**Who and why**
- A research group that studies live character performance wants a worn motion capture waldo for the upper body: the performer moves, and a computer character follows.
- It is worn over a shirt in a studio, for sessions of about an hour. Two are built a year.

**What it must record**
- Head: 60° of turn and 40° of nod, each way.
- Trunk: a 50° bow, 30° to each side, 40° of twist each way.
- Arms: raised sideways to 150°, and straight forward to 120°.
- Elbow: 130° of bend. Forearm twist and wrist bend: 70° each way.
- Shoulder shrug, apart from the arm's own movement.
- No more than 0.5° lost when a joint reverses.

**Fit and wear**
- Heads 560 to 590 mm round. Upper arm and forearm each adjustable by 40 mm.
- No more than 4.5 kg without its cable.
- With arms hanging, the wearer passes an 800 mm doorway.
- One helper fits it without tools. The harness isn't pulled over the head.
- No hard edge or moving part may hurt the skin or catch the sleeve.

**Handling**
- Between sessions people pick it up by the limbs. The ends of travel must take 10 N·m at an elbow and 2 N·m at a forearm twisted too far.
- A failed sensor is changed with hand tools, without soldering on the rig.

**Connects to**
- The group's interface box: 5 V supply, analogue inputs read at 12 bits, one 37-way D-shell connector.

**Maker**
- A small prop and mechanism workshop with machine tools, printers, moulding and casting, sheet and plastics work, sewing and an electronics bench. Outside firms do plating, castings, gears and circuit boards.

---

**What the brief comes down to**

The wearer drives every axis, so there are no motors to size. Three things decide the design: the linkage must follow a body whose joints I can't reach, it must be light, and it must survive being picked up by an arm. The worst handling load is 10 N·m at the elbow.

**Following a body from outside**

1. **Read every hinge.** Few external pivots lie on the wearer's own joints, so one angle alone rarely gives the pose. I put a sensor on all 28 hinges and work the pose out from the chain: ten in trunk, neck and head, nine in each shoulder and arm.

2. **Let the back lengthen.** A bar of fixed length from belt to harness would pull the harness down in a bow. The spine's rail stands about 100 mm behind the body's spine, so a 50° bow adds 0.87 × 100 = 87 mm. A preloaded ball guide gives 115 mm upwards and 40 down. Three hinges at the belt, the slide and two hinges at the back plate give all six freedoms. A second guide, with 115 mm of travel, lets the head gimbal follow the neck.

3. **Keep the arm links outside the arm.** A second row of links inside it would meet the ribs. One row makes the rig 695 mm wide at the wrist wheels, with the arms straight down.

4. **Bring the shoulder link round the front.** It is a 22 × 6 mm strip, kept high over the arm and dropping to its pivot outboard. The price is the forward raise: the arm's cuff or loop meets the link at about 95°. To reach 120°, the link must come round behind the shoulder instead, and its two hinges must move from the chest to the rear of the shoulder strap, so that the arms still go on from the front; the new course has to be worked out, and may cost backward swing and room for the shrug lever.

5. **A pin beside the upper arm, a ring round the wrist.** At the wrist, an open ring with a 34 mm bore radius turns about the forearm's own axis; an elastic strap bridges its gap of 2 × 34 × sin 62° = 60 mm, and gives as the hand slips through. The same ring round the upper arm would need about 110 mm of bore and 140 outside, and would reach the ribs. There the twist axis is a pin beside the arm. A pure twist then moves the shoulder hinges too, which decision 1 covers.

**One pivot, repeated 27 times**

6. **Pin and bushes.** A 7.9 mm aluminium 7075 pin runs in two flanged polymer bushes of 8 mm bore, pressed into a 10 mm seat. The flanges take the thrust, with 0.25 mm of end play. Ball bearings would add mass for a load that is a few newtons in wear. All pivots but the wrist rings share this.

7. **Stops that spare the sensors.** Most joints stop on a 4 mm dowel at 10.5 mm radius. At the elbow that fails: 10 N·m / 0.0105 m = 952 N, over 300 MPa in a 6 mm acetal seat once tilting is counted. The elbow has a post at 36 mm radius with an 8 mm spigot: 278 N, and 278/(8 × 6) + 6 × 278 × 7.1/(8 × 6²) = 47 MPa. The pin takes the same 278 N in a 6 mm seat: 278/(6 × 6) + 6 × 278 × 7.25/(6 × 6²) = 64 MPa, about acetal's yield. The forearm link must be made thicker there before release.

**Reading the angle**

8. **Potentiometers.** The box reads voltages, and a potentiometer knows its angle at switch-on. At 300° of travel, 12 bits resolve 0.07°.

9. **Direct where there is room: 16 joints.** The sensor's shaft sits in the pin's head. A 2 mm ABS bracket stops the case turning, and bends with the pivot's play.

10. **Flat at the two follow hinges,** where there is no depth for a bracket: a hollow-shaft type.

11. **Geared at ten.** The wrist ring has no pin to hold a sensor. At the swing joint, gears and sensor go outboard, and the link's end is a smooth shield between them and the sleeve. At nod, head turn, shrug and arm twist the gear stands 16 mm above its link, where a direct sensor stands 22. The head turn's cover takes that to 20, and its screw heads to nearly 22, so the height saved there is all but gone; the covers still to come will take some of it at the others. Shrug's 45° also becomes 45 × 52/20 = 117° at the sensor. The largest swing from mid-travel is the arm twist's, 85 × 32/20 = 136°. Meshing on the nearest tooth can add half a tooth of the pinion, 9°, which makes 145 of 150. Open teeth catch fingers and hair, so the head turn's pair, on top of the gimbal, runs under a milled acetal cover, 20 mm high and 1.2 mm clear of the teeth. The other nine gear pairs run open to fingers, the swing joints' on their outer side, and the other seven to hair and sleeves too; each must get a cover over its teeth, which adds a little mass, and width at the wrists. At swing and wrist the next link passes little more than 1 mm from the wheel, so room for the cover must be made there; at nod, shrug and arm twist its shape must be worked out to clear shoulders, links and leads through the full travel. These nine covers, the rerouted shoulder link, the thicker forearm link and a wrist track with less play aren't in the model below yet, and all hold up its release.

12. **Shrug has its own lever.** It lies on the shoulder, held down by a 0.17 N/mm spring. Stretched 15 to 29 mm at a lever of 14.5 to 17.6 mm, it gives about 40 to 85 N·mm.

**Wearing it**

13. **Two halves.** A closed vest would go over the head. Here chest plate, straps and arms hook on from the front. The back plate then hangs on two pegs, with two thumb screws and two plugs.

14. **Fit.** Slots and threaded inserts set the upper arm from 4 mm shorter to 46 longer, and the forearm up to 54 longer. The headband's lap adjusts by 44 mm round a middle of about 580. The gimbal's height is set from 4 mm lower to 22 higher, and clamped by a thumb screw with a 20 mm head on each leg of the arch. Plain screws and nuts there would take a hex key and a spanner; the thumb screws run in inserts set in the arch, which can't turn. Foam lines headband, hands and plates.

**Leads and board**

15. Twisted leads run from sensor to sensor, clipped beside the joints with slack for full travel. The chest board filters and buffers each wiper. The sensors draw 28 × 0.5 = 14 mA. A clamp on the chest takes the tether's pull. Keyed plugs let a sensor be changed with a spanner and hex keys.

**Making two a year**

Moulds don't pay at this number, so nearly everything starts as sheet, bar or bought stock.
- **Plates, shells, arches, curved links:** ABS, laser-cut flat and formed hot. Bends must run straight across the sheet; pivot seats are reamed after forming.
- **Flat links:** 6 or 8 mm acetal, laser-cut, with seats made in a jig.
- **Blocks:** acetal, milled in two or three set-ups; most are one profile of even thickness with holes in the edges.
- **Pins and elbow posts:** turned 7075, knurled, anodised.
- **Gears:** module 1, hobbed; acetal wheels, and aluminium pinions where the hub is small.
- **Foam and webbing:** laser-cut.
- **Bought:** sensors, bushes, ball guides, buckles, plugs, screws.

**Order of assembly**

1. Press bushes into the links.
2. Screw the first trunk bracket to the hip plate, add the belt, then the trunk hinges and the spine's rail.
3. Fit the back plate and neck rail.
4. Fit shoulder straps, shrug levers and springs.
5. Mount board, plugs and covers on the chest plate, and screw it to the straps together with the arms' chest hinges.
6. Build each arm from the shoulder outwards and bolt it to its stub.
7. Build the gimbal, with inserts in the arch's legs and the cover over the crown's gears, and clamp the headgear in it.
8. Set each sensor to mid-travel with its joint as it goes in; then plug in and clip the leads.

**Check against the brief**

| Target | Verdict |
|---|---|
| Head turn 60°, nod 40° | Met: 70° and 45° |
| Bow 50°, side 30°, twist 40° | Met with the arms held clear: 60°, 35°, 45° |
| Arm sideways 150° | To be tested on a wearer; the hinges allow 120° at lift plus 55° at follow |
| Arm forward 120° | **Missed:** about 95°; the performer goes overhead by the side |
| Elbow 130° | Met: 150°, or about 140° with the upper arm set 20 mm or more longer |
| Forearm twist, wrist bend 70° | Met: 80° |
| Shrug read separately | Each shoulder has its own lever and sensor, with 45° of travel; to be tested whether a raised arm lifts the lever too, in which case its pad must move inward |
| Lost motion 0.5° | **Missed** at the forearm twist: 0.2 mm of backlash and 0.4 mm of play between ring and track lose up to 0.6/48 rad = 0.7°, so the ring needs a closer track or a sprung shoe in it. Elsewhere to be tested; the worst gear pair there loses 0.08/16 rad = 0.29°, and its pin's play 0.04/16 rad = 0.14° more. The pin's tilt and the shoulder link's give must still be added; past 0.5°, it needs a sprung split wheel or a stiffer link |
| Head 560–590 mm | Met: about 558–600 |
| Arm settings 40 mm | Met: 50 and at least 54 |
| 4.5 kg | To be weighed; my budget was 3.4 kg, and the pieces add up to about 3.9 |
| 800 mm doorway | Met: 695, or about 740 over the slack in the leads |
| One helper, no tools, not over the head | Layout allows it, with thumb screws for the gimbal's height too; to be tested |
| No hard edge or moving part at skin or sleeve | **Missed** until the other nine gear pairs are covered; then to be tested on a wearer |
| 10 N·m elbow, 2 N·m forearm | **Open** at the elbow: 64 MPa at the pin's seat, which must be deepened; then both to be tested; 47 MPa at the elbow post's seat, 52 N on the wrist dowel |
| Sensor change | Met: plugs, nuts and screws, and a push fit at the two follow hinges |
| 5 V, 12 bits, 37-way | Met: 34 cores used |

Trade-offs I accept: the free neck slide leaves about 0.67 kg on the head. An hour of that has to be tried on a wearer; if it tires the neck, a spring must carry the slide. The shoulder links are thin strips and give a little; that isn't settled until its share of the lost motion is known. The two guides are magnetic steel, so a magnetic tracker worn on the back would be disturbed.

design.py (build123d, millimetres) builds the pieces and their assembly, and ends with product, the parts list, where each made piece names the folder of its shop programs. Part 1 of 4:

FILE: design.py
"""Upper-body motion capture a passive linkage worn over a shirt, with a sensor on each of its 28 hinges.

x is the wearer's left, y points behind him, z is up. Limbs are laid out for the left side and mirrored.
"""

import math
from collections import defaultdict, namedtuple
from contextlib import contextmanager
from functools import cache

from build123d import *


# ---------------------------------------------------------------- stock and holes
LINK_T, BLOCK_T, ARCH_T, SHELL_T = 6, 12, 5, 3
BAND_T, WEB_T, TAPE_T, PAD_T = 2, 1.5, 1, 6
LINK_W = 22
LAP_GAP = 0.1  # between the two layers where a band laps itself
LEAD_IN = 0.3
CLEAR = {3: 3.4, 4: 4.5}
CORE = {3: 2.5, 4: 3.3}
SUNK = {3: 6.8, 4: 9.0}  # countersinks for ISO 10642
RIVET_HOLE, ACCESS_D = 3.2, 8

# ---------------------------------------------------------------- the pivot that all axes share
BOSS_R = 15
BUSH_BORE, BUSH_D, BUSH_L, FLANGE_D, FLANGE_T = 8, 10, 3.5, 15, 1
BUSH_PRESS, END_PLAY = 0.06, 0.25  # the sheet for the links is bought planed to 0.1
GAP = FLANGE_T + END_PLAY  # between the two links
JOURNAL_D = 7.9  # runs free, anodised, in a bush that its seat has closed
PIN_HOLE, KNURL_D, BLIND_SEAT, PIN_DEPTH = 6, 6.06, 10, 10.5
END_THREAD, END_WASHER = 6.5, (3.2, 12, 0.8)
CROSS_D, CROSS_AT, PIN_GROOVE_D, PIN_GROOVE_W = 2, 6, 4.6, 2.15
HEAD_D, SOCKET_HEAD, GEAR_HEAD, IDLE_HEAD_D, IDLE_HEAD = 14, 6, 3, 11, 1.5
DOWEL_D, DOWEL_HOLE, STOP_R, FAR_STOP_R, STOP_ROOM = 4, 3.97, 10.5, 20, 0.8
LUG_R, MILL_R = 6, 6

# Panel potentiometer: 1/4 inch shaft with a flat, 3/8-32 bush, locating lug, and a keyed socket for three contacts at 2.54 pitch
POT_D, POT_T = 19, 8
SHAFT_D, SHAFT_FLAT, STUB_D = 6.35, 2.35, 6.32
POT_BUSH_D, POT_PITCH, POT_HOLE = 9.525, 0.794, 9.6
POT_LUG_R, POT_LUG_HOLE = 7.75, 2.6
POT_NUT_AF, POT_NUT_T = 12.7, 2.4
SHORT_POT, LONG_POT = (6.35, 12.7), (9.5, 22.2)  # bush and shaft, from the mounting face
MOUTH_R, CONTACT_PITCH, PLUG_NOSE, PLUG_BOOT = 15, 2.54, (4, 8, 3.8), (5, 9, 5)  # plug: length, width, height
FLAT_POT_D, FLAT_POT_T, FLAT_LUG_R, FLAT_LUG_T, ROTOR_D, ROTOR_T = 22, 6.5, 16, 2, 10, 4  # hollow-shaft potentiometer
BRACKET_T, BRACKET_H, BRACKET_WEB, BRACKET_REACH = 2, 14, 12, 26
BRACKET_SCREWS = [(21, -5.5), (21, 5.5)]

MODULE, GEAR_FACE, HUB_L = 1, 6, 6
BACKLASH, WRIST_BACKLASH = 0.08, 0.2  # of a pair in mesh; the wrist's has more, for the ring's play on its track
TEETH = {"Wrist ring": 96, "Wrist wheel": 57, "Large wheel": 52, "Swing wheel": 52, "Middle wheel": 44, "Small wheel": 32, "Pinion": 20}
WHEEL_HUB_D = 21
WEB_HOLES, WEB_HOLE_D, WEB_HOLE_R = 8, 8, 19  # they lighten the wrist's wheel

# The elbow, where the limb is strongest, is stopped by a shouldered post between two lugs
POST_D, POST_H, POST_HOLE, POST_KNURL, POST_R = 12, 7, 8, 8.06, 36
POST_LOBE_R, POST_LUG_R, POST_LUG_AHEAD = 10, 9, 20

# Range of each axis between its stops; sense: the way that the pin turns in its bushes as the angle grows;
# where stop dowel and sensor stand round the pin; the gears; the radius at which the dowel runs, and its diameter
Pivot = namedtuple("Pivot", "low high sense dowel sensor gears stop stop_d", defaults=(0, None, STOP_R, DOWEL_D))
TRUNK_BEND = Pivot(-30, 60, 1, 160, -90)
TRUNK_TILT = Pivot(-35, 35, -1, -90, 90)
TRUNK_TWIST = Pivot(-45, 45, -1, 180, 0)
LEAN = TRUNK_BEND._replace(low=-30, high=30)  # of the crosses on the back plate
SWAY = TRUNK_TILT._replace(low=-20, high=20)
HEAD_TILT = Pivot(-35, 35, 1, -90, 90)
HEAD_NOD = Pivot(-45, 45, -1, 90, 180, ("Large wheel", "Pinion"))
HEAD_TURN = Pivot(-70, 70, 1, 0, 0, ("Small wheel", "Pinion"))
SHRUG_SLOPE = 23
SHRUG = Pivot(-10, 35, -1, 180 + SHRUG_SLOPE, -35, ("Large wheel", "Pinion"))
REACH = Pivot(-20, 20, 1, 180, 0)
FOLLOW = Pivot(-10, 55, 1, 0, 210)
SWING = Pivot(-60, 160, 1, -90, 155, ("Swing wheel", "Middle wheel"), FAR_STOP_R)
LIFT = Pivot(-20, 120, -1, -115, 90, stop=FAR_STOP_R)  # with the follow hinge, 175
ARM_TWIST = Pivot(-85, 85, -1, 0, 0, ("Small wheel", "Pinion"))
ELBOW = Pivot(-10, 150, -1, -90, 90, stop=POST_R, stop_d=POST_D)
WRIST_TWIST = Pivot(-80, 80, 1, 0, 0, ("Wrist ring", "Wrist wheel"), 38.5)  # its sensor turns 135 of its 150 degrees each way
WRIST_BEND = Pivot(-80, 80, 1, -90, 90)

POSE = {
    "head tilt": 4, "head turn": 25,
    "left reach": 1, "left follow": 1, "left swing": -5, "left lift": 2, "left arm twist": 33, "left elbow": 41, "left wrist twist": -5, "left wrist bend": -30,
    "right shrug": -5, "right reach": -1, "right follow": 1, "right swing": -9, "right lift": 1, "right arm twist": 13, "right elbow": 46, "right wrist twist": 22,
}

# ---------------------------------------------------------------- belt and trunk unit
BELT_Z, BELT_W = 376, 50
BELT_SIDE, BELT_REAR, BELT_FLAT, BELT_R = 158, 128, 53, 105
BUCKLE_AT, BUCKLE_TURN, BUCKLE_GRIP = (113, -105), 32, 10
LOCK_BAR, LOCK_LIP = (11, 1.5), (2.5, 2)  # ladder lock: how far from the buckle's end, and radius
BELT_BUCKLE, CHEST_BUCKLE = (40, 58, 9), (34, 31, 8)
Tail = namedtuple("Tail", "length fold slant")  # a strap's free end: from its fold, the fold's angle, and the slant of its tip
BELT_TAIL, CHEST_TAIL = Tail(135, -47, 14), Tail(95, 45, -8)
HIP_T, HIP_HALF, HIP_WRAP, HIP_SPAN = 4, 106.5, 22, (-30, 32)
HIP_WINDOWS, HIP_WINDOW_H = [(-84, -54), (-32, -6), (54, 84)], 34  # along the blank, from its middle
HIP_RIVETS = [(x, z) for x in (-42, 42) for z in (-14, 14)]
HIP_SCREWS, HIP_ACCESS = (-38, -58), 10  # below the bend axis
BEND_Z, CROSS_REAR, TILT_RISE = 428, 19, 62
HEEL, SHELF_SCREWS = (22, 8, 16), (-6, 6)

# Miniature ball guide of size 9 with a long carriage, preloaded; one serves the spine and one the neck
RAIL_W, RAIL_H, RAIL_END, RAIL_PITCH, RAIL_SINK, RAIL_X = 9, 6.5, 7.5, 20, 3.5, -20
RAIL_STOP_D, RAIL_STOPS = 3, (15, 2)  # from its foot and from its head
CARRIAGE_W, CARRIAGE_L, CARRIAGE_H, CARRIAGE_LIFT, CARRIAGE_THREAD = 20, 40, 10, 2, 3
CARRIAGE_SCREWS, CARRIAGE_SINK, CARRIAGE_EDGE = [(x, y) for x in (-7.5, 7.5) for y in (-8, 8)], 0.5, 14
Slide = namedtuple("Slide", "kind length foot low")  # the rail's length, the height of its foot, and the travel below the rest position
HANGER_RELIEF, HANGER_RELIEF_R = (-8, -26), 10  # in the hanger plate's edge, where the lean sensor's bracket passes
SPINE_SLIDE = Slide("Long guide", 215, 500, -40)  # rises 115; a bow of 60 degrees takes about 100
NECK_SLIDE = Slide("Guide", 175, 796, -60)

# ---------------------------------------------------------------- harness
# It goes on in two halves. Chest plate, straps and arms hook over the shoulders from the front, the neck passing between the straps' open ends;
# the back plate, with spine, belt and gimbal, then hangs on two pegs, and takes two thumb screws and two plugs, all from outside.
BACK_Y, BACK_HALF, BACK_TOP, SKIRT_Z, SKIRT_R, SKIRT_L = 135, 110, 824, 616, 40, 38
BACK_BAR, BACK_STEM, BACK_WINDOWS = 50, 52, [(17, 666, 762), (28, 580, 608)]  # half width, foot and head
STRAP_SCREWS, RELEASE_SCREW, RELEASE_PEG = [(82, 782), (110, 782)], (96, 788), (96, 812)
BACK_PAD, BACK_PAD_AT = (28, 140, 8), (36, 720)
BACK_CLIP, BACK_SOCKET_AT, BACK_SOCKET, BACK_LUG_X = (26, 700), (56, 797), (14, 18, 9), 11
BACK_CROSS_Z = 638
CHEST_Y, CHEST_Z, CHEST_LEAN = -152, 597, 13
CHEST_HALF, CHEST_FLAT, CHEST_WAIST, CHEST_H, WING_R, WING_DROP = 127, 110, 110, 186, 20, 5
VENT_D, VENT_PITCH, VENT_ROWS = 3.6, 11, 6.5
CHEST_PAD, CHEST_WINDOW = (170, 108, 66), (-54, 34, 54, 79)  # the window lies between board and pad
STRAP_TOP, STRAP_END_Z, STRAP_FRONT_R, STRAP_REAR_R, STRAP_START = 861, 772, 105, 70, 128
STRAP_INNER, STRAP_OUTER, TRIM_W = (38, 68), (108, 126), 10  # edges at the chest and on the shoulder
STRAP_WINDOW = (38, 83, 106, 111)  # on the blank, behind the shoulder
WEB_W, CUFF_WEB_W = 25, 38
CHEST_STRAP_V, CHEST_STRAP_SIDE, CHEST_BUCKLE_X = 50, 148, -66
CHEST_RIVETS = (-40, 40)

# ---------------------------------------------------------------- electronics
BOARD_T, BOARD_LIFT, BOARD_HALF, BOARD_V, TAB_HALF, TAB_TOP = 1.6, 3, 81, (12, 112), 48, 127
POST_L, COVER_T = 14, 2
COVER_HALF, COVER_V, COVER_NOTCH, COVER_SEAM = 46, (10, 108), (15, 34), 5
COVER_POSTS = [(x, v) for x in (-27, 27) for v in (25, 88)]
SIDE_X, SIDE_W, SIDE_V, SIDE_POSTS = 65, 28, (31, 112), (72, 104)
SIDE_T = 4  # the chest strap's buckle bears on this cover's free end
CLAMP_V, CLAMP_SIZE, CLAMP_SCREWS, TETHER_D = 24, (28, 16, 13), (-9.5, 9.5), 9
TETHER_GRIP, TETHER_LIFT, LEAD_D = 0.8, 0.8, 1.6
DUCT_X, DUCT_SKEW, DUCT_ARC, DUCT_SIZE, DUCT_WALL = 93, 13, (93, 143), (14, 7), 1
D_PLUG_AT, D_PLUG_TURN, D_PLUG_H = (95, -262), -135, 16
# Shrouded, keyed right-angle headers at 2.54 pitch, so that the leads leave flat under the covers: ways, place of the pins, and the way that they open
Socket = namedtuple("Socket", "kind ways x up way")
SOCKETS = {"left": Socket("Arm", 20, 63, 15.5, 1), "right": Socket("Arm", 20, -63, 15.5, 1), "trunk": Socket("Trunk", 14, 0, 91, 1), "tether": Socket("Tether", 34, 0, 71, -1)}
SOCKET_PINS = 3.1  # from the middle of the pins to the back of the shroud
SOCKET_W, SOCKET_H, SOCKET_FLOOR, PLUG_H, PLUG_GRIP = 8.9, 9, 2.5, 13.5, 0.06

# ---------------------------------------------------------------- head
HEAD_Y, HEAD_Z = -3, 985
NECK_Z, NECK_OFF, NECK_SCREWS = 790, 19, (-16, 16)
YOKE_H, YOKE_BEND_Y, YOKE_R = 32, 56, 15
ARCH_X, ARCH_Z, ARCH_KNEE, ARCH_FOOT, ARCH_W, ARCH_R = 143.5, 175, 104, 42, 22, 10
SLEEVE_W, SLEEVE_TOP, SLEEVE_GROOVE, SLEEVE_SLOT, SLEEVE_SCREW, SLEEVE_CLIP = 28, 95, 36, (54, 80), 58, 88
CROWN_BLOCK_H, CROWN_SPAN, CROWN_SCREWS = 14, (-25, 15), [(-19, -5.5), (-19, 5.5)]
CROWN_PLATE, CROWN_HUB, HUB_SCREWS = (68, 28, 10), (46, 32, 8), [(-18, 0), (18, 0)]
CROWN_COVER, COVER_SCREWS = (20, 1.2, 2), [(17, -13), (17, 13)]  # height, room round the teeth, and wall
INNER_KNEE, INNER_W, KNOB_Z = 84, 20, 58
BAND_X, BAND_Z, BAND_W, BAND_FRONT, BAND_REAR, BAND_REAR_R, BAND_LAP = 76, 42, 26, -28, 100, 56, 17
BAND_SLOT, LINING_GAP, NAPE_WRAP, CROWN_PAD_WRAP = 11, 26, 35, 30  # size adjuster and foam inside the headgear
SWEAT_W, SWEAT_T, SWEAT_SEAM = 30, 3, (-6, 0.6, 0.3)  # the seam: height, width, depth
ARCH_TIES, TIE_W, TIE_T, TIE_LEAD, TIE_EYE = (8, 54), 2.5, 0.8, -3, 2  # up the left slope
SPACER_D, SPACER_L, KNOB_D, KNOB_L, KNOB_NECK = 20, 12, 26, 12, (16, 4)
CROWN_STRAP_Z, CROWN_STRAP_R = 68, 76
BROW_Y, BROW_W, BROW_TOP, BROW_R = -19, 16, 134, 62

# ---------------------------------------------------------------- shoulder
SHRUG_X, SHRUG_Z = 116, 884
SPRING_WIRE, SPRING_D, SPRING_COILS, SPRING_FREE = 0.5, 5, 36, 26.5  # 0.17 N/mm
SPRING_R, SPRING_Y, SPRING_FOOT, POST_NECK = 18, -15, (134, 828), 2.5  # its posts on the shrug arm and on the bracket
SHRUG_WINDOW = ((15, -30), (14, -56), 14)  # in its bracket
SHRUG_ARM_L, LEVER_Y, LEVER_W, LEVER_T, LEVER_SCREWS = 125, -109, 30, 4, (-8, 8)
LEVER_KNEE, LEVER_DROP, LEVER_TIP = 50, 20, 96
GIRDLE_X, GIRDLE_V, GIRDLE_OFF, GIRDLE_TILT = 55, 163, 23, 18
BASE_H, BASE_SPAN, BASE_SCREWS = 20, (-26, 46), (-17, 22)
BASE_HOLE_D, BASE_HOLES = 9, [(13, 5), (33, 13)]  # they lighten it
GUARD_T, GUARD_TOP = 2, (38, 28)
SHELF_SPAN, SHELF_FRONT, SHELF_PINS = (-20, 33), 20, (-11, 23)
CLIP_Y, CLIP_TAB, CLIP_EYE = -11, 2, (4.5, 10)
LEAD_WAY_X, LEAD_WAY_R = 2.5, 9
GIRDLE_PLATE_Y, GIRDLE_PLATE_T, FOLLOW_X, TIE_HOLE_X = 12, 8, 62, -28
STUB_SLOPE, STUB_SCREWS = 12, (34, 46)
LINK_START, LINK_BEND, LINK_BEND_R, LINK_KNEE, LINK_KNEE_R, CURVED_W = 19, 55, 35, 148, 45, 22
LINK_ARCS = [(80, -59, 80), (120, -331, 350), (208, -30, 36)]  # of its middle line on the blank; the knee is kept high, so that the arm swings 95 forward under it
SWING_AT = (162, 178, -55)  # from the follow hinge, square to the chest plate
SHIELD_LAP, SWING_SEAT, SWING_SCREWS = 1, 26, (-5.5, 5.5)  # the link's end beyond the gears' teeth; its edge above the sensor, where the bracket sits
LIFT_X, LEG_X, LEG_DROP, FOOT_REACH, FOOT_SCREW = 26, -10, 58, 33, -49
RING_Z, RING_R, RING_SIDE_R = -44, 55, 46

# ---------------------------------------------------------------- arm and hand
FORK_POST, FORK_HALF, FORK_WINDOW = 23.5, 28, (19, 17)
UPPER_L, UPPER_INSERTS, UPPER_SLOT, UPPER_CLIP = 146, (-38, -80, -102), (-34, -106), -100
UPPER_CUFF_Z, UPPER_CUFF_H, UPPER_CUFF_R, UPPER_CUFF_SCREWS = -74, 60, (48, 53), (-14, 14)
CUFF_SPACER_D, CUFF_SPACER_L = 14, 14  # they keep the arm off the twist wheel
ELBOW_AHEAD = 10  # of both links, so that they fold past the cuff and its strap
FORE_L, FORE_INSERTS, FORE_CLIP, SLIDE_W = 256, (-58, -112, -193), -90, 20
FORE_CUFF_Z, FORE_CUFF_H, FORE_CUFF_R, FORE_CUFF_SCREWS = -166, 80, (35, 35), (-14, 14)
INSERT_D = 5
HOOD_SPAN, HOOD_HALF, HOOD_POST = (-13, 28), 12, 21
CUFF_FLAT, TAPE_SPAN = 8, 50
CUFF_VENTS, CUFF_VENT_H = ((20, 85), (-62, -15)), 24  # under the strap: degrees round the rear and the front wing
# The wrist is laid out from the forearm's axis, at the underside of the ring that turns about it
WRIST_BORE_R, WRIST_GROOVE_R, WRIST_LIP_R, WRIST_LIP, WRIST_END = 34, 42.5, 46.5, 2.8, 118
TRACK_T, TRACK_W, TRACK_SPAN, TRACK_PLAY, TRACK_SCREWS = 3, 8, 75, 0.1, [(63.5, -6.5), (63.5, 6.5)]
KEYWAY_ROOM, KEYWAY_DEPTH, TOE_T, WRIST_THREAD = 0.2, 4, 6, 6.8
WRIST_BLOCK_H, WRIST_SCREWS, SLIDE_END = 48, (31, 43), 4.5
BEND_DROP, CHEEK_HEEL, CHEEK_SCREWS, KNUCKLE_T = 26, 8, [(-6, 38), (6, 38)], 8
WRIST_WEB_W, WRIST_WEB_X = 12, -25
TRACK_EAR, CHEEK_TAIL = (56, 65), 21  # where the clips of the wrist's lead sit: radius and angle; below the pin
HAND_X, HAND_SCREWS = 25, [(-7, -26), (4, -26)]
SHELL_Y, SHELL_R, SHELL_ENDS, SHELL_SPAN = (-50, 40), (22, 12), (-18, -14), (-58, -19)
LINER_TOP = 6  # over the wrist the shell is continued in foam
PALM_Z, PALM_W, PALM_ENDS, HAND_RIVET_X = -47, 16, (-12, 22), -6
HAND_BOSS_D, HAND_BOSS_T, HAND_BOSS_AT, HAND_BOSS_SCREWS = 20, 5, (5, -30), (-5, 5)
HAND_PAD = (44, 36)
RELEASE_KNOB = (20, 8)
THUMB_KNOB, COVER_KNOB = (13, 6), (17, 5)

# ---------------------------------------------------------------- sizes that follow
OUT, IN = Plane.YZ, Plane((0, 0, 0), (0, -1, 0), (-1, 0, 0))
FRONT, BACK = Plane.XZ, Plane((0, 0, 0), (-1, 0, 0), (0, 1, 0))
UP, DOWN = Plane.XY, Plane((0, 0, 0), (1, 0, 0), (0, 0, -1))
CROSS_OFF = (PIN_GROOVE_D + CROSS_D) / 2 + 0.05
CROSS_Y = BACK_Y + SHELL_T + NECK_OFF
MAST_Y = CROSS_Y + CROSS_REAR + GAP
SPINE_Y = MAST_Y - CARRIAGE_H - BLOCK_T / 2
RAIL_SCREWS = [(0, RAIL_END), (0, RAIL_END + RAIL_PITCH)]
SHRUG_Y = BACK_Y - LINK_T
HIP_Y = BELT_REAR + WEB_T + HIP_T
HIP_BRACKET_X = BLOCK_T / 2 + GAP
FOOT_Z = BEND_Z + TILT_RISE + LINK_T + GAP
CHEST = Pos(0, CHEST_Y, CHEST_Z) * Rot(-CHEST_LEAN, 0, 0)
GIRDLE = Pos(GIRDLE_X, -GIRDLE_OFF, GIRDLE_V) * Rot(0, -GIRDLE_TILT, 0)
BASE_REAR = GIRDLE_OFF - GUARD_T
BOARD_TOP = BOARD_LIFT + BOARD_T
COVER_TOP = BOARD_TOP + POST_L + COVER_T
SIDE_POST_L = POST_L + COVER_T - SIDE_T
YOKE_X = ARCH_X + BLOCK_T + GAP
STRUT_Y = MAST_Y - CARRIAGE_H - LINK_T
YOKE_REAR = STRUT_Y - GAP - LINK_T - HEAD_Y
CROWN_STACK = ARCH_T + CROWN_BLOCK_H + LINK_T
INNER_Z = ARCH_Z - GAP - CROWN_HUB[2] - CROWN_PLATE[2] - ARCH_T
CROWN_STRAP_X = BAND_X + BAND_T + SPACER_L
INNER_X = CROWN_STRAP_X + BAND_T + SPACER_L
FORE_AXIS = GAP + LINK_T + SHELL_T + FORE_CUFF_R[0]  # inboard of the elbow
SLIDE_X = FORE_AXIS - GAP + LINK_T
WRIST_FACE = GEAR_FACE + 2
TRACK_TOP = WRIST_FACE + TRACK_PLAY + TRACK_T
WRIST_H = TRACK_TOP + TRACK_PLAY + WRIST_LIP
TOE_Z = WRIST_H + 0.4
CHEEK_Y = SHELL_Y[1] + SHELL_T + KNUCKLE_T + GAP
SWING_POT_X = GAP + LONG_POT[1]  # outboard of the shoulder link
STOP_REACH = STOP_R + DOWEL_D  # how far an edge that holds a stop dowel reaches from its pin
BOARD_HOLES = [*COVER_POSTS, *[(x, v) for x in (-SIDE_X, SIDE_X) for v in SIDE_POSTS], *[(x, CLAMP_V) for x in CLAMP_SCREWS]]


def polar(radius, angle, x=0, y=0):
    return x + radius * math.cos(math.radians(angle)), y + radius * math.sin(math.radians(angle))


def turned(points, angle):
    return [tuple(Vector(p).rotate(Axis.Z, angle))[:2] for p in points]


def centre_distance(axis):
    return MODULE * sum(TEETH[gear] for gear in axis.gears) / 2


def tip_radius(gear_name):
    return MODULE * (TEETH[gear_name] / 2 + 1)


def rail_travel(slide):
    return slide.length - sum(RAIL_STOPS) - RAIL_STOP_D - CARRIAGE_L


def carriage_height(slide):
    return slide.foot + RAIL_STOPS[0] + (RAIL_STOP_D + CARRIAGE_L) / 2 - slide.low


def shifted_to(x, y, points):
    return [(x + a, y + b) for a, b in points]


def base_screws():
    """Where the screws of the left girdle base pass the chest plate: across and up."""
    spots = [(GIRDLE * Pos(x, GIRDLE_OFF, -GAP - BASE_H / 2)).position for x in BASE_SCREWS]
    return [(p.X, p.Z) for p in spots]


# ================================================================ outlines and formed sheet
def tangent(a, b):
    """The straight from one circle (x, y, r) to the next, and its heading. A circle of positive radius lies on its left."""
    dx, dy = b[0] - a[0], b[1] - a[1]
    heading = math.atan2(dy, dx) - math.asin(max(-1, min(1, round((b[2] - a[2]) / math.hypot(dx, dy), 9))))
    right = Vector(math.sin(heading), -math.cos(heading))
    return Vector(a[:2]) + right * a[2], Vector(b[:2]) + right * b[2], math.degrees(heading)


def turn_between(before, after, radius):
    return (after - before) % 360 if radius > 0 else -((before - after) % 360)


def outline(*circles):
    """The face inside a line drawn counterclockwise round circles (x, y, r); r is 0 at a sharp corner and negative in a hollow one."""
    runs = [tangent(a, b) for a, b in zip(circles, circles[1:] + circles[:1])]
    edges = []
    for (x, y, r), before, after in zip(circles, runs[-1:] + runs, runs):
        if r and (before[1] - after[0]).length > 1e-4:
            middle = polar(r, before[2] + turn_between(before[2], after[2], r) / 2 - 90, x, y)
            edges.append(Edge.make_three_point_arc(before[1], middle, after[0]))
        if (after[1] - after[0]).length > 1e-4:
            edges.append(Edge.make_line(after[0], after[1]))
    return Face(Wire(edges))


def panel(x0, y0, x1, y1, r):
    return outline((x1 - r, y0 + r, r), (x1 - r, y1 - r, r), (x0 + r, y1 - r, r), (x0 + r, y0 + r, r))


def disc(x, y, d):
    return Face(Wire.make_circle(d / 2, Plane((x, y, 0))))


def slot(a, b, width):
    return outline((*a, width / 2), (*b, width / 2))


def both_sides(*circles):
    """The circles of the half at positive x, followed by their mirror images."""
    return (*circles, *[(-x, y, r) for x, y, r in reversed(circles)])


Leg = namedtuple("Leg", "start length point heading radius turn k")


class Course:
    """The section of a formed sheet: its inner face runs round circles (x, y, r), and the sheet lies to the right of it.

    The blank is drawn flat, with x along the course and y along the bends."""

    def __init__(self, thick, *circles):
        self.thick, self.legs, self.length = thick, [], 0
        runs = [tangent(a, b) for a, b in zip(circles, circles[1:])]
        for n, (start, end, heading) in enumerate(runs):
            self.add((end - start).length, start, heading, 0, 0, 0)
            if n + 1 < len(runs):
                radius = circles[n + 1][2]
                turn = turn_between(heading, runs[n + 1][2], radius)
                inner = radius if radius > 0 else -radius - thick
                k = 0.38 if inner <= thick else 0.43 if inner <= 3 * thick else 0.5
                self.add(math.radians(abs(turn)) * (inner + k * thick), end, heading, radius, turn, k)

    def add(self, length, *rest):
        if length > 0.01:
            self.legs.append(Leg(self.length, length, *rest))
            self.length += length

    def at(self, along, across=0, out=None):
        """The plane that touches the outer face (or lies out from the inner one) at a point of the blank."""
        leg = next((g for g in self.legs if along <= g.start + g.length), self.legs[-1])
        heading = leg.heading + leg.turn * (along - leg.start) / leg.length
        ahead, right = Vector(polar(1, heading)), Vector(polar(1, heading - 90))
        point = leg.point + (right - Vector(polar(1, leg.heading - 90))) * leg.radius if leg.radius else leg.point + ahead * (along - leg.start)
        return Plane(point + right * (self.thick if out is None else out) + Vector(0, 0, across), ahead, right)

    def find(self, x, y, legs=slice(None)):
        """How far along the blank the point of the section lies that is nearest to x, y."""
        found = []
        for leg in self.legs[legs]:
            away = Vector(x, y) - leg.point
            if leg.radius:
                away = (away + Vector(polar(leg.radius, leg.heading - 90))) * leg.radius
                share = turn_between(leg.heading - 90, math.degrees(math.atan2(away.Y, away.X)), leg.radius) / leg.turn
            else:
                share = away.dot(Vector(polar(1, leg.heading))) / leg.length
            found.append(leg.start + leg.length * max(0, min(1, share)))
        return min(found, key=lambda s: (self.at(s, 0, 0).origin - Vector(x, y)).length)

    def roll(self, face, leg, start, end):
        """One face of the blank, laid round a bend, with its edges square to the sheet."""
        centre = leg.point - Vector(polar(leg.radius, leg.heading - 90))
        inner, outer = sorted((abs(leg.radius), abs(leg.radius + self.thick)))
        box = face.bounding_box()
        if abs(face.area - box.size.X * box.size.Y) < 1e-4:
            arcs = [[self.at(s, box.min.Y, out).origin for s in (box.min.X, box.center().X, box.max.X)] for out in (0, self.thick)]
            rim = [*(Edge.make_three_point_arc(*a) for a in arcs), *(Edge.make_line(arcs[0][n], arcs[1][n]) for n in (0, 2))]
            return [Solid.extrude(Face(Wire(rim)), (0, 0, box.size.Y))]
        if (end - start) * abs(leg.turn) / leg.length > 100:
            middle = (start + end) / 2
            return [s for a, b in ((start, middle), (middle, end)) for f in strip_of(face, a, b) for s in self.roll(f, leg, a, b)]
        ray = (self.at((start + end) / 2, 0, 0).origin - centre).normalized()

        def thrown(point, distance):
            way = self.at(max(start + 1e-9, min(end, point.X)), 0, 0).origin - centre
            return centre + way * (distance / way.dot(ray)) + Vector(0, 0, point.Y)

        def laid(edge, distance):
            size = edge.bounding_box().size
            if min(size.X, size.Y) < 1e-5:
                return Edge.make_line(thrown(edge @ 0, distance), thrown(edge @ 1, distance))
            return Edge.make_spline([thrown(edge @ (n / 8), distance) for n in range(9)], parameters=list(range(9)))

        def wedge(wire):
            edges = wire.order_edges()
            return Solid.make_loft([Wire([laid(e, d) for e in edges]) for d in (0.5 * inner, outer + 1)], ruled=True)

        base = Plane(centre + Vector(0, 0, box.min.Y - 1), -ray, (0, 0, 1))
        ring = Solid.make_cylinder(outer, box.size.Y + 2, base) - Solid.make_cylinder(inner, box.size.Y + 2, base)
        for window in face.inner_wires():
            ring -= wedge(window)
        return (wedge(face.outer_wire()) & ring).solids()

    def form(self, blank):
        """The blank after forming."""
        blank = blank.faces()[0]
        rounds = [w for w in blank.inner_wires() if len(w.edges()) == 1]
        plain = Face(blank.outer_wire(), [w for w in blank.inner_wires() if len(w.edges()) > 1])
        zones = []
        for leg in self.legs:
            for face in strip_of(plain, leg.start, leg.start + leg.length):
                if leg.radius:
                    zones += self.roll(face, leg, leg.start, leg.start + leg.length)
                else:
                    under = self.at(leg.start + leg.length / 2, 0, 0)
                    zones.append(Solid.extrude(face.moved(under.location * Pos(-leg.start - leg.length / 2, 0)), under.z_dir * self.thick))
        sheet = zones[0].fuse(*zones[1:], tol=1e-4) if len(zones) > 1 else zones[0]
        spots = [(w.edges()[0].arc_center, w.edges()[0].radius) for w in rounds]
        punches = [Solid.make_cylinder(r, self.thick + 2, self.at(c.X, c.Y, -1)) for c, r in spots]
        return sheet.cut(*punches) if punches else sheet


def strip_of(face, start, end):
    part = face & panel(start, -2000, end, 2000, 0)
    return [f for f in part.faces() if f.area > 1e-3] if part else []


def arc_course(thick, x, y, radius, start, end):
    return Course(thick, (*polar(radius, start, x, y), 0), (x, y, radius), (*polar(radius, end, x, y), 0))


def lock_circles(buckle_sizes, at, heading):
    """The circles on which a strap runs round the bar of its ladder lock, and back under the lip that pinches it."""
    end, back = -buckle_sizes[0] / 2, 2 * WEB_T + LAP_GAP
    spots = (end + LOCK_BAR[0], WEB_T + LOCK_BAR[1], -WEB_T - LOCK_BAR[1]), (end + LOCK_LIP[0], back + LOCK_LIP[1], LOCK_LIP[1]), (end - 1, back, 0)
    return [(*polar(out, heading - 90, *polar(along, heading, *at)), r) for along, out, r in spots]


def tail_fold(width, tail):
    """The slantwise fold from which a strap's free end hangs, as a course of its own, and the fold's place on the blank past the strap's course."""
    fold = Course(WEB_T, (0, 0, 0), (tail.length, WEB_T, WEB_T), (0, 2 * WEB_T, 0))
    angle = math.radians(abs(tail.fold))
    ahead = width / 2 * math.tan(angle) + fold.legs[1].length / 2 / math.cos(angle) + 0.5
    return fold, Pos(ahead, 0) * Rot(0, 0, -tail.fold)


def tailed_band(course, width, tail, *cuts):
    end, half = course.length + tail_fold(width, tail)[1].position.X + tail.length, width / 2
    return outline((0, half, 0), (0, -half, 0), (end - tail.slant / 2, -half, 0), (end + tail.slant / 2, half, 0)).cut(*cuts)


def tailed_strap(course, width, tail, blank):
    fold, line = tail_fold(width, tail)
    onto_fold = Pos(fold.length / 2, 0) * line.inverse()
    free_end = strip_of(blank, course.length, 2 * course.length)[0].moved(onto_fold * Pos(-course.length, 0))
    hanging = fold.form(free_end).moved(course.at(course.length, 0, 0).location * onto_fold.inverse() * fold.at(0, 0, 0).location.inverse())
    with BuildPart() as part:
        add(course.form(blank).fuse(hanging, tol=1e-4))
    return part.part


def band(course, width, *cuts, corner=0):
    """A blank of even width, less holes and slots."""
    face = panel(0, -width / 2, course.length, width / 2, corner)
    return face.cut(*cuts) if cuts else face


# ================================================================ features
def plate(face, thick):
    extrude(face, thick / 2, dir=(0, 0, 1), both=True)


def top(thick):
    return Plane.XY.offset(thick / 2)


def edge_at(x, y, facing):
    """A plane on the edge of a plate; its x runs along the edge, counterclockwise."""
    return Plane((x, y, 0), (*polar(1, facing + 90), 0), (*polar(1, facing), 0))


def drilled(face, d, depth, *points, sunk=0):
    with Locations(face), Locations(*points):
        if sunk:
            CounterSinkHole(d / 2, sunk / 2, depth, 90)
        else:
            Hole(d / 2, depth)


def tapped(face, size, depth, *points, blind=False):
    drilled(face, size, depth, *points)
    if blind:
        drilled(face, CORE[size], depth + 2, *points)


def reamed(face, d, depth, *points, blind=False):
    """A reamed seat with a lead-in at each mouth."""
    drilled(face, d, depth, *points, sunk=d + 2 * LEAD_IN)
    if not blind:
        far = Plane(face.origin - face.z_dir * depth, face.x_dir, -face.z_dir)
        drilled(far, d, depth / 2, *[(x, -y) for x, y in points], sunk=d + 2 * LEAD_IN)


def stop_slot(axis, room=STOP_ROOM):
    """The arc in which the dowel runs; its ends meet the dowel at the ends of the range."""
    width, play = axis.stop_d + room, math.degrees(room / 2 / axis.stop)
    low, high = sorted(axis.dowel + axis.sense * end for end in (axis.low, axis.high))
    with BuildSketch(mode=Mode.PRIVATE) as sketch:
        SlotArc(Edge.make_circle(axis.stop, start_angle=low + play, end_angle=high - play), width)
    return sketch.sketch


def stop_lug(axis, end):
    """The hollow and the tip of a milled lug whose flank meets the dowel at that end of the range."""
    way = axis.sense if end == axis.high else -axis.sense
    hollow, tip = turned([(axis.stop - 1, way * (DOWEL_D / 2 - MILL_R)), (axis.stop + 2, way * (DOWEL_D / 2 + 3))], axis.dowel + axis.sense * end)
    return [(*hollow, -MILL_R), (*tip, 3)][::way]


def sheet_lug(axis, end):
    """The same in sheet, where the stop slot cuts the flank."""
    way = axis.sense if end == axis.high else -axis.sense
    return (*polar(axis.stop, axis.dowel + axis.sense * end + way * POST_LUG_AHEAD), POST_LUG_R)


def sensor_holes(face, axis, thick):
    if axis.gears:
        drilled(face, POT_HOLE, thick, polar(centre_distance(axis), axis.sensor))
        drilled(face, POT_LUG_HOLE, thick, polar(centre_distance(axis) - POT_LUG_R, axis.sensor))
    else:
        tapped(face, 3, thick, *turned(BRACKET_SCREWS, axis.sensor))


def bearing_side(axis, thick, sensor=True):
    """Bush seat, stop slot and sensor holes of a flat link, round its origin."""
    reamed(top(thick), BUSH_D, thick, (0, 0))
    extrude(stop_slot(axis), thick, dir=(0, 0, 1), both=True, mode=Mode.SUBTRACT)
    if sensor:
        sensor_holes(top(thick), axis, thick)


def pin_side(face, depth, dowel=None, stop=STOP_R, blind=False):
    """Seats of a pivot pin and of its stop dowel."""
    reamed(face, PIN_HOLE, depth, (0, 0), blind=blind)
    if dowel is not None:
        reamed(face, DOWEL_HOLE, depth, polar(stop, dowel), blind=blind)


def edge_seat(edge, thick, dowel, stop=STOP_R):
    """The same seats in the edge of a block. The cross pin grazes the pin's groove, however the pin is turned."""
    pin_side(edge, PIN_DEPTH, dowel, stop, blind=True)
    across = edge.from_local_coords((*polar(-CROSS_OFF, dowel), -CROSS_AT))
    drilled(top(thick), CROSS_D, thick, (across.X, across.Y))


def carriage_link(axis, drop, screw_side, *relief):
    """A link from a sensed pivot down to a carriage, which runs beside the sensor; its edge takes a lead clip."""
    x, side, hub = -RAIL_X, CARRIAGE_EDGE - 5, (0, 0, BOSS_R + 1)
    pad_corners = [(x + a * side, b * side - drop, 5) for a, b in ((-1, -1), (1, -1), (1, 1))]
    with BuildPart() as part:
        plate(outline((0, BRACKET_REACH - 9, 10), hub, *relief, *pad_corners, (x + 19, 36 - drop, -20), hub), LINK_T)
        bearing_side(axis, LINK_T)
        face = Plane((x, -drop, screw_side * LINK_T / 2), (1, 0, 0), (0, 0, screw_side))
        drilled(face, CLEAR[3], LINK_T, *CARRIAGE_SCREWS, sunk=SUNK[3] + 2 * CARRIAGE_SINK)
        tapped(edge_at(x + CARRIAGE_EDGE, -drop, 0), 3, 7, (0, 0), blind=True)
    return part.part


def lobe(axis):
    return (*polar(centre_distance(axis), axis.sensor), 12)


def turned_part(*points):
    """Turns the half section (radius, height) about z."""
    with BuildSketch(Plane.XZ, mode=Mode.PRIVATE) as section:
        Polygon(*points, align=None)
    revolve(section.sketch, Axis.Z)


def set_screw_hole(hub_d, height):
    tapped(Plane((hub_d / 2, 0, height), z_dir=(1, 0, 0)), 3, hub_d / 2 - 1, (0, 0))


def shaft_flat(low, high):
    with Locations((SHAFT_FLAT, 0, low)):
        Box(SHAFT_D, 2 * SHAFT_D, high - low, align=(Align.MIN, Align.CENTER, Align.MIN), mode=Mode.SUBTRACT)


def other_hand(piece):
    with BuildPart() as part:
        add(piece)
        mirror(about=Plane.XY, mode=Mode.REPLACE)
    return part.part


def formed(course, blank):
    with BuildPart() as part:
        add(course.form(blank))
    return part.part


# ================================================================ pivot pins, gears and the sensor bracket
# A pin: the thickness of the link that turns on it, the length of its knurled seat, its head, and what locks it in its seat.
# One with an end screw reaches right through its link, so that the washer seats on the pin's end and the screw can't draw up the end play.
Pin = namedtuple("Pin", "thick seat head lock")
PINS = {
    "Sensor pin": Pin(LINK_T, LINK_T, "socket", "end screw"),
    "Wrist pin": Pin(LINK_T, KNUCKLE_T, "socket", "end screw"),
    "Neck pin": Pin(LINK_T, BLOCK_T, "socket", "end screw"),
    "Long sensor pin": Pin(BLOCK_T, BLOCK_T, "socket", "end screw"),
    "Reach pin": Pin(BLOCK_T, BASE_H, "socket", "end screw"),
    "Trunk pin": Pin(LINK_T, BLIND_SEAT, "socket", "cross pin"),
    "Gear pin": Pin(LINK_T, BLIND_SEAT, "stub", "cross pin"),
    "Swing pin": Pin(LINK_T, GEAR_FACE + BLIND_SEAT, "plain", "cross pin"),
    "Nod pin": Pin(LINK_T, BLOCK_T, "stub", "end screw"),
    "Crown pin": Pin(CROWN_STACK, CROWN_HUB[2], "stub", "end screw"),
    "Follow pin": Pin(LINK_T, GIRDLE_PLATE_T, "spigot", "end screw"),
    "Idle pin": Pin(LINK_T, BLOCK_T, "plain", "end screw"),
}
Head = namedtuple("Head", "d height stub flat", defaults=(0, 0))
PIN_HEADS = {
    "socket": Head(HEAD_D, SOCKET_HEAD), "stub": Head(HEAD_D, GEAR_HEAD, GEAR_FACE + HUB_L, HUB_L),
    "spigot": Head(IDLE_HEAD_D, IDLE_HEAD, ROTOR_T, ROTOR_T), "plain": Head(IDLE_HEAD_D, IDLE_HEAD)}


def journal(pin):
    return pin.thick + FLANGE_T + GAP


def groove_depth(pin):
    """From the pin's shoulder to the groove for its cross pin."""
    return pin.seat - BLIND_SEAT + CROSS_AT


def pin_shank(pin):
    """Half section from the knurled end to the underside of the head; the shoulder is at height 0."""
    end, run = KNURL_D / 2, JOURNAL_D / 2
    return [(0, -pin.seat), (end - 0.5, -pin.seat), (end, 0.5 - pin.seat), (end, 0), (run - 0.1, 0), (run, 0.1), (run, journal(pin))]


def pivot_pin(pin):
    d, height, stub_l, flat_l = PIN_HEADS[pin.head]
    crown = journal(pin) + height
    head, end, stub = [(d / 2, journal(pin)), (d / 2, crown - 0.3), (d / 2 - 0.3, crown)], crown + stub_l, STUB_D / 2
    with BuildPart() as part:
        if stub_l:
            turned_part(*pin_shank(pin), *head, (stub, crown), (stub, end - 0.4), (stub - 0.4, end), (0, end))
            shaft_flat(end - flat_l, end)
        else:
            turned_part(*pin_shank(pin), *head, (0, crown))
        if pin.head == "socket":
            reamed(UP.offset(crown), SHAFT_D, height, (0, 0), blind=True)
            set_screw_hole(d, crown - height / 2)
        if pin.lock == "end screw":
            tapped(DOWN.offset(pin.seat), 3, END_THREAD, (0, 0), blind=True)
        else:
            groove = (disc(0, 0, BUSH_BORE) - disc(0, 0, PIN_GROOVE_D)).moved(Pos(0, 0, -groove_depth(pin)))
            extrude(groove, PIN_GROOVE_W / 2, both=True, mode=Mode.SUBTRACT)
    return part.part


def make_sensor_pin():
    return pivot_pin(PINS["Sensor pin"])


def make_long_sensor_pin():
    return pivot_pin(PINS["Long sensor pin"])


def make_wrist_pin():
    return pivot_pin(PINS["Wrist pin"])


def make_reach_pin():
    return pivot_pin(PINS["Reach pin"])


def make_follow_pin():
    return pivot_pin(PINS["Follow pin"])


def make_trunk_pin():
    return pivot_pin(PINS["Trunk pin"])


def make_gear_pin():
    return pivot_pin(PINS["Gear pin"])


def make_swing_pin():
    return pivot_pin(PINS["Swing pin"])


def make_nod_pin():
    return pivot_pin(PINS["Nod pin"])


def make_crown_pin():
    return pivot_pin(PINS["Crown pin"])


def make_idle_pin():
    return pivot_pin(PINS["Idle pin"])


def make_neck_pin():
    return pivot_pin(PINS["Neck pin"])


POST_SECTION = [
    (0, -LINK_T), (POST_KNURL / 2 - 0.5, -LINK_T), (POST_KNURL / 2, 0.5 - LINK_T), (POST_KNURL / 2, 0),
    (POST_D / 2, 0), (POST_D / 2, POST_H - 0.3), (POST_D / 2 - 0.3, POST_H), (0, POST_H)]


def make_stop_post():
    """Knurled into the forearm link, and held square by its shoulder and an end washer. 10 N m on the elbow put 280 N on it, and under 50 MPa on its seat."""
    with BuildPart() as part:
        turned_part(*POST_SECTION)
        tapped(DOWN.offset(LINK_T), 3, END_THREAD, (0, 0), blind=True)
    return part.part


def thinning(gear_name):
    """Each gear of a pair gives half of its backlash."""
    return (WRIST_BACKLASH if gear_name in WRIST_TWIST.gears else BACKLASH) / 2


def gear_outline(name):
    """Involute teeth of 20 degrees, one of them on +x."""
    teeth = TEETH[name]
    pitch = MODULE * teeth / 2
    base, root, tip = pitch * math.cos(math.radians(20)), pitch - 1.25 * MODULE, pitch + MODULE

    def half(radius):
        roll = math.acos(min(1, base / radius))
        return math.degrees((math.pi * MODULE / 2 - thinning(name)) / (2 * pitch) + math.tan(math.radians(20)) - math.radians(20) - math.tan(roll) + roll)

    radii = [root, *(max(base, root + 0.4) + (tip - max(base, root + 0.4)) * n / 3 for n in range(4))]
    edges = []
    for n in range(teeth):
        at, step = 360 * n / teeth, 360 / teeth
        rise, fall = ([polar(r, at + side * half(r)) for r in radii] for side in (-1, 1))
        edges += [
            Edge.make_spline(rise), Edge.make_three_point_arc(rise[-1], polar(tip, at), fall[-1]), Edge.make_spline(fall[::-1]),
            Edge.make_three_point_arc(fall[0], polar(root, at + step / 2), polar(root, at + step - half(root))),
        ]
    return Face(Wire(edges))


def hub_of(gear_name):
    """The aluminium pinion needs less hub round its set screw than the acetal wheels."""
    return HEAD_D if gear_name == "Pinion" else WHEEL_HUB_D


def gear(name):
    with BuildPart() as part:
        extrude(gear_outline(name), GEAR_FACE, dir=(0, 0, 1))
        extrude(disc(0, 0, hub_of(name)), GEAR_FACE + HUB_L, dir=(0, 0, 1))
        reamed(UP.offset(GEAR_FACE + HUB_L), SHAFT_D, GEAR_FACE + HUB_L, (0, 0))
        set_screw_hole(hub_of(name), GEAR_FACE + HUB_L / 2)
    return part.part


def make_large_wheel():
    return gear("Large wheel")


def make_wrist_wheel():
    """Its odd number of teeth lets ring and sensor stand at mid-travel together."""
    with BuildPart() as part:
        add(gear("Wrist wheel"))
        drilled(DOWN, WEB_HOLE_D, GEAR_FACE, *[polar(WEB_HOLE_R, 360 * (n + 0.5) / WEB_HOLES) for n in range(WEB_HOLES)])
    return part.part


def make_swing_wheel():
    """It has no hub: it lies between shoulder link and knuckle, and the swing's pin and stop dowel are pressed through it."""
    with BuildPart() as part:
        extrude(gear_outline("Swing wheel"), GEAR_FACE, dir=(0, 0, 1))
        pin_side(UP.offset(GEAR_FACE), GEAR_FACE, 180, SWING.stop)
    return part.part


def make_middle_wheel():
    return gear("Middle wheel")


def make_small_wheel():
    return gear("Small wheel")


def make_pinion():
    return gear("Pinion")


def bracket_course():
    """A thin step that keeps the sensor from turning, and gives to the pivot's play, so that the sensor is no bearing."""
    roof, bend = BRACKET_H - BRACKET_T, BRACKET_T
    return Course(BRACKET_T, (BRACKET_REACH, 0, 0), (BRACKET_WEB + 2 * bend, 2 * bend, -2 * bend), (BRACKET_WEB - bend, roof - bend, bend), (-LINK_W / 2, roof, 0))


def bracket_blank():
    course, side = bracket_course(), LINK_W / 2
    axis = course.length - side
    face = outline((axis, 0, side), (2, side - 2, 2), (2, 2 - side, 2))
    return face.cut(disc(axis, 0, POT_HOLE), disc(axis - POT_LUG_R, 0, POT_LUG_HOLE), *[disc(BRACKET_REACH - x, y, CLEAR[3]) for x, y in BRACKET_SCREWS])


def make_sensor_bracket():
    return formed(bracket_course(), bracket_blank())


def swing_bracket_course():
    """An angle from the shoulder link's edge, over the middle wheel and down to the sensor's axis."""
    inner = SWING_POT_X - SHELL_T
    return Course(SHELL_T, (inner, -LINK_W / 2, 0), (inner - SHELL_T, SWING_SEAT - SHELL_T, SHELL_T), (-LINK_T - 1, SWING_SEAT, 0))


def swing_bracket_blank():
    course, side = swing_bracket_course(), LINK_W / 2
    face = outline((side, 0, side), (course.length - 2, 2 - side, 2), (course.length - 2, side - 2, 2))
    screws = [disc(course.find(-LINK_T / 2, SWING_SEAT), y, CLEAR[3]) for y in SWING_SCREWS]
    return face.cut(disc(side, 0, POT_HOLE), *screws)


def make_swing_bracket():
    course = swing_bracket_course()
    with BuildPart() as part:
        add(course.form(swing_bracket_blank()))
        drilled(course.at(LINK_W / 2 - POT_LUG_R), POT_LUG_HOLE, SHELL_T, (0, 0))
    return part.part


def hood_course():
    return Course(BRACKET_T, *both_sides((HOOD_HALF, 1, 0), (HOOD_HALF - 3, BRACKET_T + HOOD_POST - 3, 3)))


def hood_blank():
    course = hood_course()
    return panel(0, HOOD_SPAN[0], course.length, HOOD_SPAN[1], 3).cut(*[disc(course.length / 2 + y, x, CLEAR[3]) for x, y in BRACKET_SCREWS])


def make_elbow_hood():
    return formed(hood_course(), hood_blank())


# ================================================================ belt and trunk unit
def hip_screws():
    """Where the hip bracket's screws pass the hip plate, from the middle of the belt."""
    return [(HIP_BRACKET_X + BLOCK_T / 2, BEND_Z + z - BELT_Z) for z in HIP_SCREWS]

def belt_course():
    ahead, inward = BUCKLE_TURN, BUCKLE_TURN + 90
    free = BELT_BUCKLE[0] / 2 - BUCKLE_GRIP
    return Course(
        WEB_T, (*polar(free, ahead, *BUCKLE_AT), 0), (*polar(55, inward, *polar(22, ahead, *BUCKLE_AT)), 55),
        *both_sides((BELT_FLAT, BELT_REAR - BELT_R, BELT_R)), (125 - BELT_SIDE, -24, 125),
        (*polar(70, inward, *polar(-64, ahead, *BUCKLE_AT)), 70), *lock_circles(BELT_BUCKLE, BUCKLE_AT, ahead))


def belt_blank():
    course = belt_course()
    rivets = [disc(course.find(x, BELT_REAR), z, RIVET_HOLE) for x, z in HIP_RIVETS]
    return tailed_band(course, BELT_W, BELT_TAIL, *rivets, *[disc(course.find(x, BELT_REAR), z, HIP_ACCESS) for x, z in hip_screws()])


def make_belt():
    return tailed_strap(belt_course(), BELT_W, BELT_TAIL, belt_blank())


def hip_course():
    centre = (BELT_FLAT, BELT_REAR - BELT_R)
    return Course(HIP_T, *both_sides((*polar(HIP_HALF, 90 - HIP_WRAP, *centre), 0), (*centre, HIP_HALF)))


def hip_blank():
    course = hip_course()
    windows = [panel(course.length / 2 - b, -HIP_WINDOW_H / 2, course.length / 2 - a, HIP_WINDOW_H / 2, 10) for a, b in HIP_WINDOWS]
    return panel(0, HIP_SPAN[0], course.length, HIP_SPAN[1], 20).cut(*windows)


def make_hip_plate():
    course = hip_course()
    with BuildPart() as part:
        add(course.form(hip_blank()))
        inside = FRONT.offset(HIP_T - HIP_Y)
        drilled(inside, RIVET_HOLE, HIP_T, *HIP_RIVETS)
        drilled(inside, CLEAR[4], HIP_T, *hip_screws(), sunk=SUNK[4])
    return part.part


def make_hip_pad():
    with BuildPart() as part:
        plate(panel(-34, -BELT_W / 2, 34, BELT_W / 2, 8), PAD_T)
        drilled(top(PAD_T), HIP_ACCESS, PAD_T, *hip_screws())
    return part.part


def make_hip_bracket():
    front = HIP_Y - SPINE_Y
    upper, lower = HIP_SCREWS[0] + 8, HIP_SCREWS[1] - 8
    with BuildPart() as part:
        plate(outline((0, 0, BOSS_R), (front + 2, upper, 2), (front + 2, lower, 2), (front + 11, lower + 4, 4), (4, -23, 6)), BLOCK_T)
        bearing_side(TRUNK_BEND, BLOCK_T)
        tapped(edge_at(front, 0, 180), 4, 10, *[(-z, 0) for z in HIP_SCREWS], blind=True)
    return part.part


def make_trunk_cross():
    with BuildPart() as part:
        plate(outline((CROSS_REAR - 1, 1 - BOSS_R, 1), (CROSS_REAR - 1, BOSS_R - 1, 1), (0, 0, BOSS_R)), BLOCK_T)
        pin_side(top(BLOCK_T), BLOCK_T, TRUNK_BEND.dowel)
        edge_seat(edge_at(CROSS_REAR, 0, 0), BLOCK_T, 180)
    return part.part


def make_tilt_plate():
    with BuildPart() as part:
        plate(outline((0, 0, BOSS_R + 1), *both_sides((HEEL[0] / 2 - 1, TILT_RISE + LINK_T - 1, 1))), LINK_T)
        bearing_side(TRUNK_TILT, LINK_T)
        drilled(top(LINK_T), CLEAR[3], LINK_T, *[(x, TILT_RISE + LINK_T - HEEL[2] / 2) for x in SHELF_SCREWS])
    return part.part


def make_twist_shelf():
    """Its heel lies flat on the tilt plate."""
    rear, (width, deep, high) = CROSS_REAR + GAP, HEEL
    with BuildPart() as part:
        face = outline((0, 0, BOSS_R + 1), (1 - width / 2, 1 - rear, 1), (width / 2 - 1, 1 - rear, 1), (BRACKET_REACH - 4, -6, 4), (BRACKET_REACH - 4, 6, 4))
        plate(face, LINK_T)
        extrude((face & panel(-width, -rear, width, deep - rear, 0)).moved(Pos(0, 0, LINK_T / 2)), high - LINK_T, dir=(0, 0, 1))
        reamed(top(LINK_T), BUSH_D, LINK_T, (0, 0))
        extrude(stop_slot(TRUNK_TWIST), LINK_T, dir=(0, 0, 1), both=True, mode=Mode.SUBTRACT)
        sensor_holes(top(LINK_T), TRUNK_TWIST, LINK_T)
        tapped(edge_at(0, -rear, -90), 3, deep, *[(x, (high - LINK_T) / 2) for x in SHELF_SCREWS])
    return part.part


def make_spine_foot():
    screws, side = shifted_to(RAIL_X, SPINE_SLIDE.foot - FOOT_Z, RAIL_SCREWS), RAIL_W / 2 + 1
    with BuildPart() as part:
        plate(outline((8, 1, 1), (4, 10, 5), (*screws[1], side), (RAIL_X - side + 1, 1, 1)), BLOCK_T)
        edge_seat(edge_at(0, 0, -90), BLOCK_T, 180)
        tapped(top(BLOCK_T), 3, BLOCK_T, *screws)
    return part.part


def make_hanger_plate():
    """Hangs the spine's carriage from a cross on the back plate, so that the back can bow and twist about its own spine."""
    return carriage_link(SWAY, BACK_CROSS_Z - carriage_height(SPINE_SLIDE), 1, (*HANGER_RELIEF, -HANGER_RELIEF_R))


# ================================================================ harness
def in_section(behind, up):
    """A point given square to the chest plate, as y and z."""
    point = (CHEST * Pos(0, behind, up)).position
    return point.Y, point.Z


def skirt_behind():
    """How far the back plate's skirt, which is parallel to the chest plate."""
    return (CHEST.inverse() * Pos(0, BACK_Y - SKIRT_R, SKIRT_Z)).position.Y + SKIRT_R


def back_course():
    centre = (BACK_Y - SKIRT_R, SKIRT_Z)
    return Course(SHELL_T, (*polar(-SKIRT_L, 90 - CHEST_LEAN, *polar(SKIRT_R, -CHEST_LEAN, *centre)), 0), (*centre, SKIRT_R), (BACK_Y, BACK_TOP, 0))


def back_blank():
    course = back_course()
    end = course.length
    half = [(8, 8 - BACK_STEM, 8), (end - BACK_BAR - 20, -BACK_STEM - 20, -20), (end - BACK_BAR + 10, 10 - BACK_HALF, 10), (end - 10, 10 - BACK_HALF, 10)]
    windows = [panel(end - BACK_TOP + low, -side, end - BACK_TOP + high, side, 10) for side, low, high in BACK_WINDOWS]
    return outline(*half, *[(s, -w, r) for s, w, r in reversed(half)]).cut(*windows)


def make_back_plate():
    course = back_course()
    with BuildPart() as part:
        add(course.form(back_blank()))
        inside = Plane((BACK_Y, 0, 0), (0, 0, 1), (-1, 0, 0))
        brackets = [(HIP_BRACKET_X + LINK_T / 2, cross + z) for cross in (BACK_CROSS_Z, NECK_Z) for z in NECK_SCREWS]
        drilled(inside, CLEAR[3], SHELL_T, *brackets, BACK_CLIP, sunk=SUNK[3])
        for side in (-1, 1):
            drilled(inside, CLEAR[4], SHELL_T, *[(side * x, z) for x, z in (RELEASE_SCREW, RELEASE_PEG)])
            drilled(inside, RIVET_HOLE, SHELL_T, *[(side * BACK_SOCKET_AT[0] + x, BACK_SOCKET_AT[1]) for x in (-BACK_LUG_X, BACK_LUG_X)])
        drilled(course.at(course.find(*in_section(skirt_behind(), CHEST_STRAP_V))), RIVET_HOLE, SHELL_T, *[(0, x) for x in CHEST_RIVETS])
    return part.part


def pad(width, height, thick=PAD_T, access=()):
    with BuildPart() as part:
        plate(panel(-width / 2, -height / 2, width / 2, height / 2, 12), thick)
        if access:
            drilled(top(thick), ACCESS_D, thick, *access)
    return part.part


def make_back_pad():
    return pad(*BACK_PAD)


def make_chest_pad():
    return pad(*CHEST_PAD[:2], access=[(x, up - CHEST_PAD[2]) for x, up in BOARD_HOLES])


def strap_circles(out=0):
    """The two circles over which a shoulder strap runs from its shrug bracket to the chest plate."""
    behind = 2 * SHELL_T + STRAP_FRONT_R
    lean = math.radians(CHEST_LEAN)
    up = (STRAP_TOP - STRAP_FRONT_R - CHEST_Z + behind * math.sin(lean)) / math.cos(lean)
    return (SHRUG_Y - SHELL_T - STRAP_REAR_R, STRAP_TOP - STRAP_REAR_R, STRAP_REAR_R + out), (*in_section(behind, up), STRAP_FRONT_R + out)


def strap_course():
    return Course(SHELL_T, (SHRUG_Y - SHELL_T, STRAP_END_Z, 0), *strap_circles(), (*in_section(2 * SHELL_T, STRAP_START), 0))


def strap_blank():
    course = strap_course()
    end, crest, chest = course.length, course.legs[3].start, course.legs[4].start
    return outline(
        (8, STRAP_INNER[1] + 8, 8), (crest + 6, STRAP_INNER[1], 0), (chest - 4, STRAP_INNER[0], 0), (end - 6, STRAP_INNER[0] + 2, 6),
        (end - 20, STRAP_OUTER[0] - 8, 8), (crest + 50, STRAP_OUTER[1] - 40, 40), (8, STRAP_OUTER[1] - 8, 8)) - panel(*STRAP_WINDOW, 12)


def make_left_shoulder_strap():
    course = strap_course()
    with BuildPart() as part:
        add(course.form(strap_blank()))
        for x, z in STRAP_SCREWS:
            drilled(course.at(z - STRAP_END_Z, x, 0).reverse(), CLEAR[3], SHELL_T, (0, 0), sunk=SUNK[3])
        for x, up in base_screws():
            drilled(course.at(course.length + STRAP_START - up, x, 0).reverse(), CLEAR[3], SHELL_T, (0, 0), sunk=SUNK[3])
    return part.part


def make_right_shoulder_strap():
    return other_hand(make_left_shoulder_strap())


def trim_course():
    return arc_course(SHELL_T, *strap_circles(SHELL_T)[1], 94, 163)


def trim_blank():
    end = trim_course().length
    low, high = STRAP_INNER[0] + 2, STRAP_INNER[1] + 1
    return outline((0, high, 0), (end, low, 0), (end, low + TRIM_W, 0), (0, high + TRIM_W, 0))


def make_left_neck_trim():
    return formed(trim_course(), trim_blank())


def make_right_neck_trim():
    return other_hand(make_left_neck_trim())
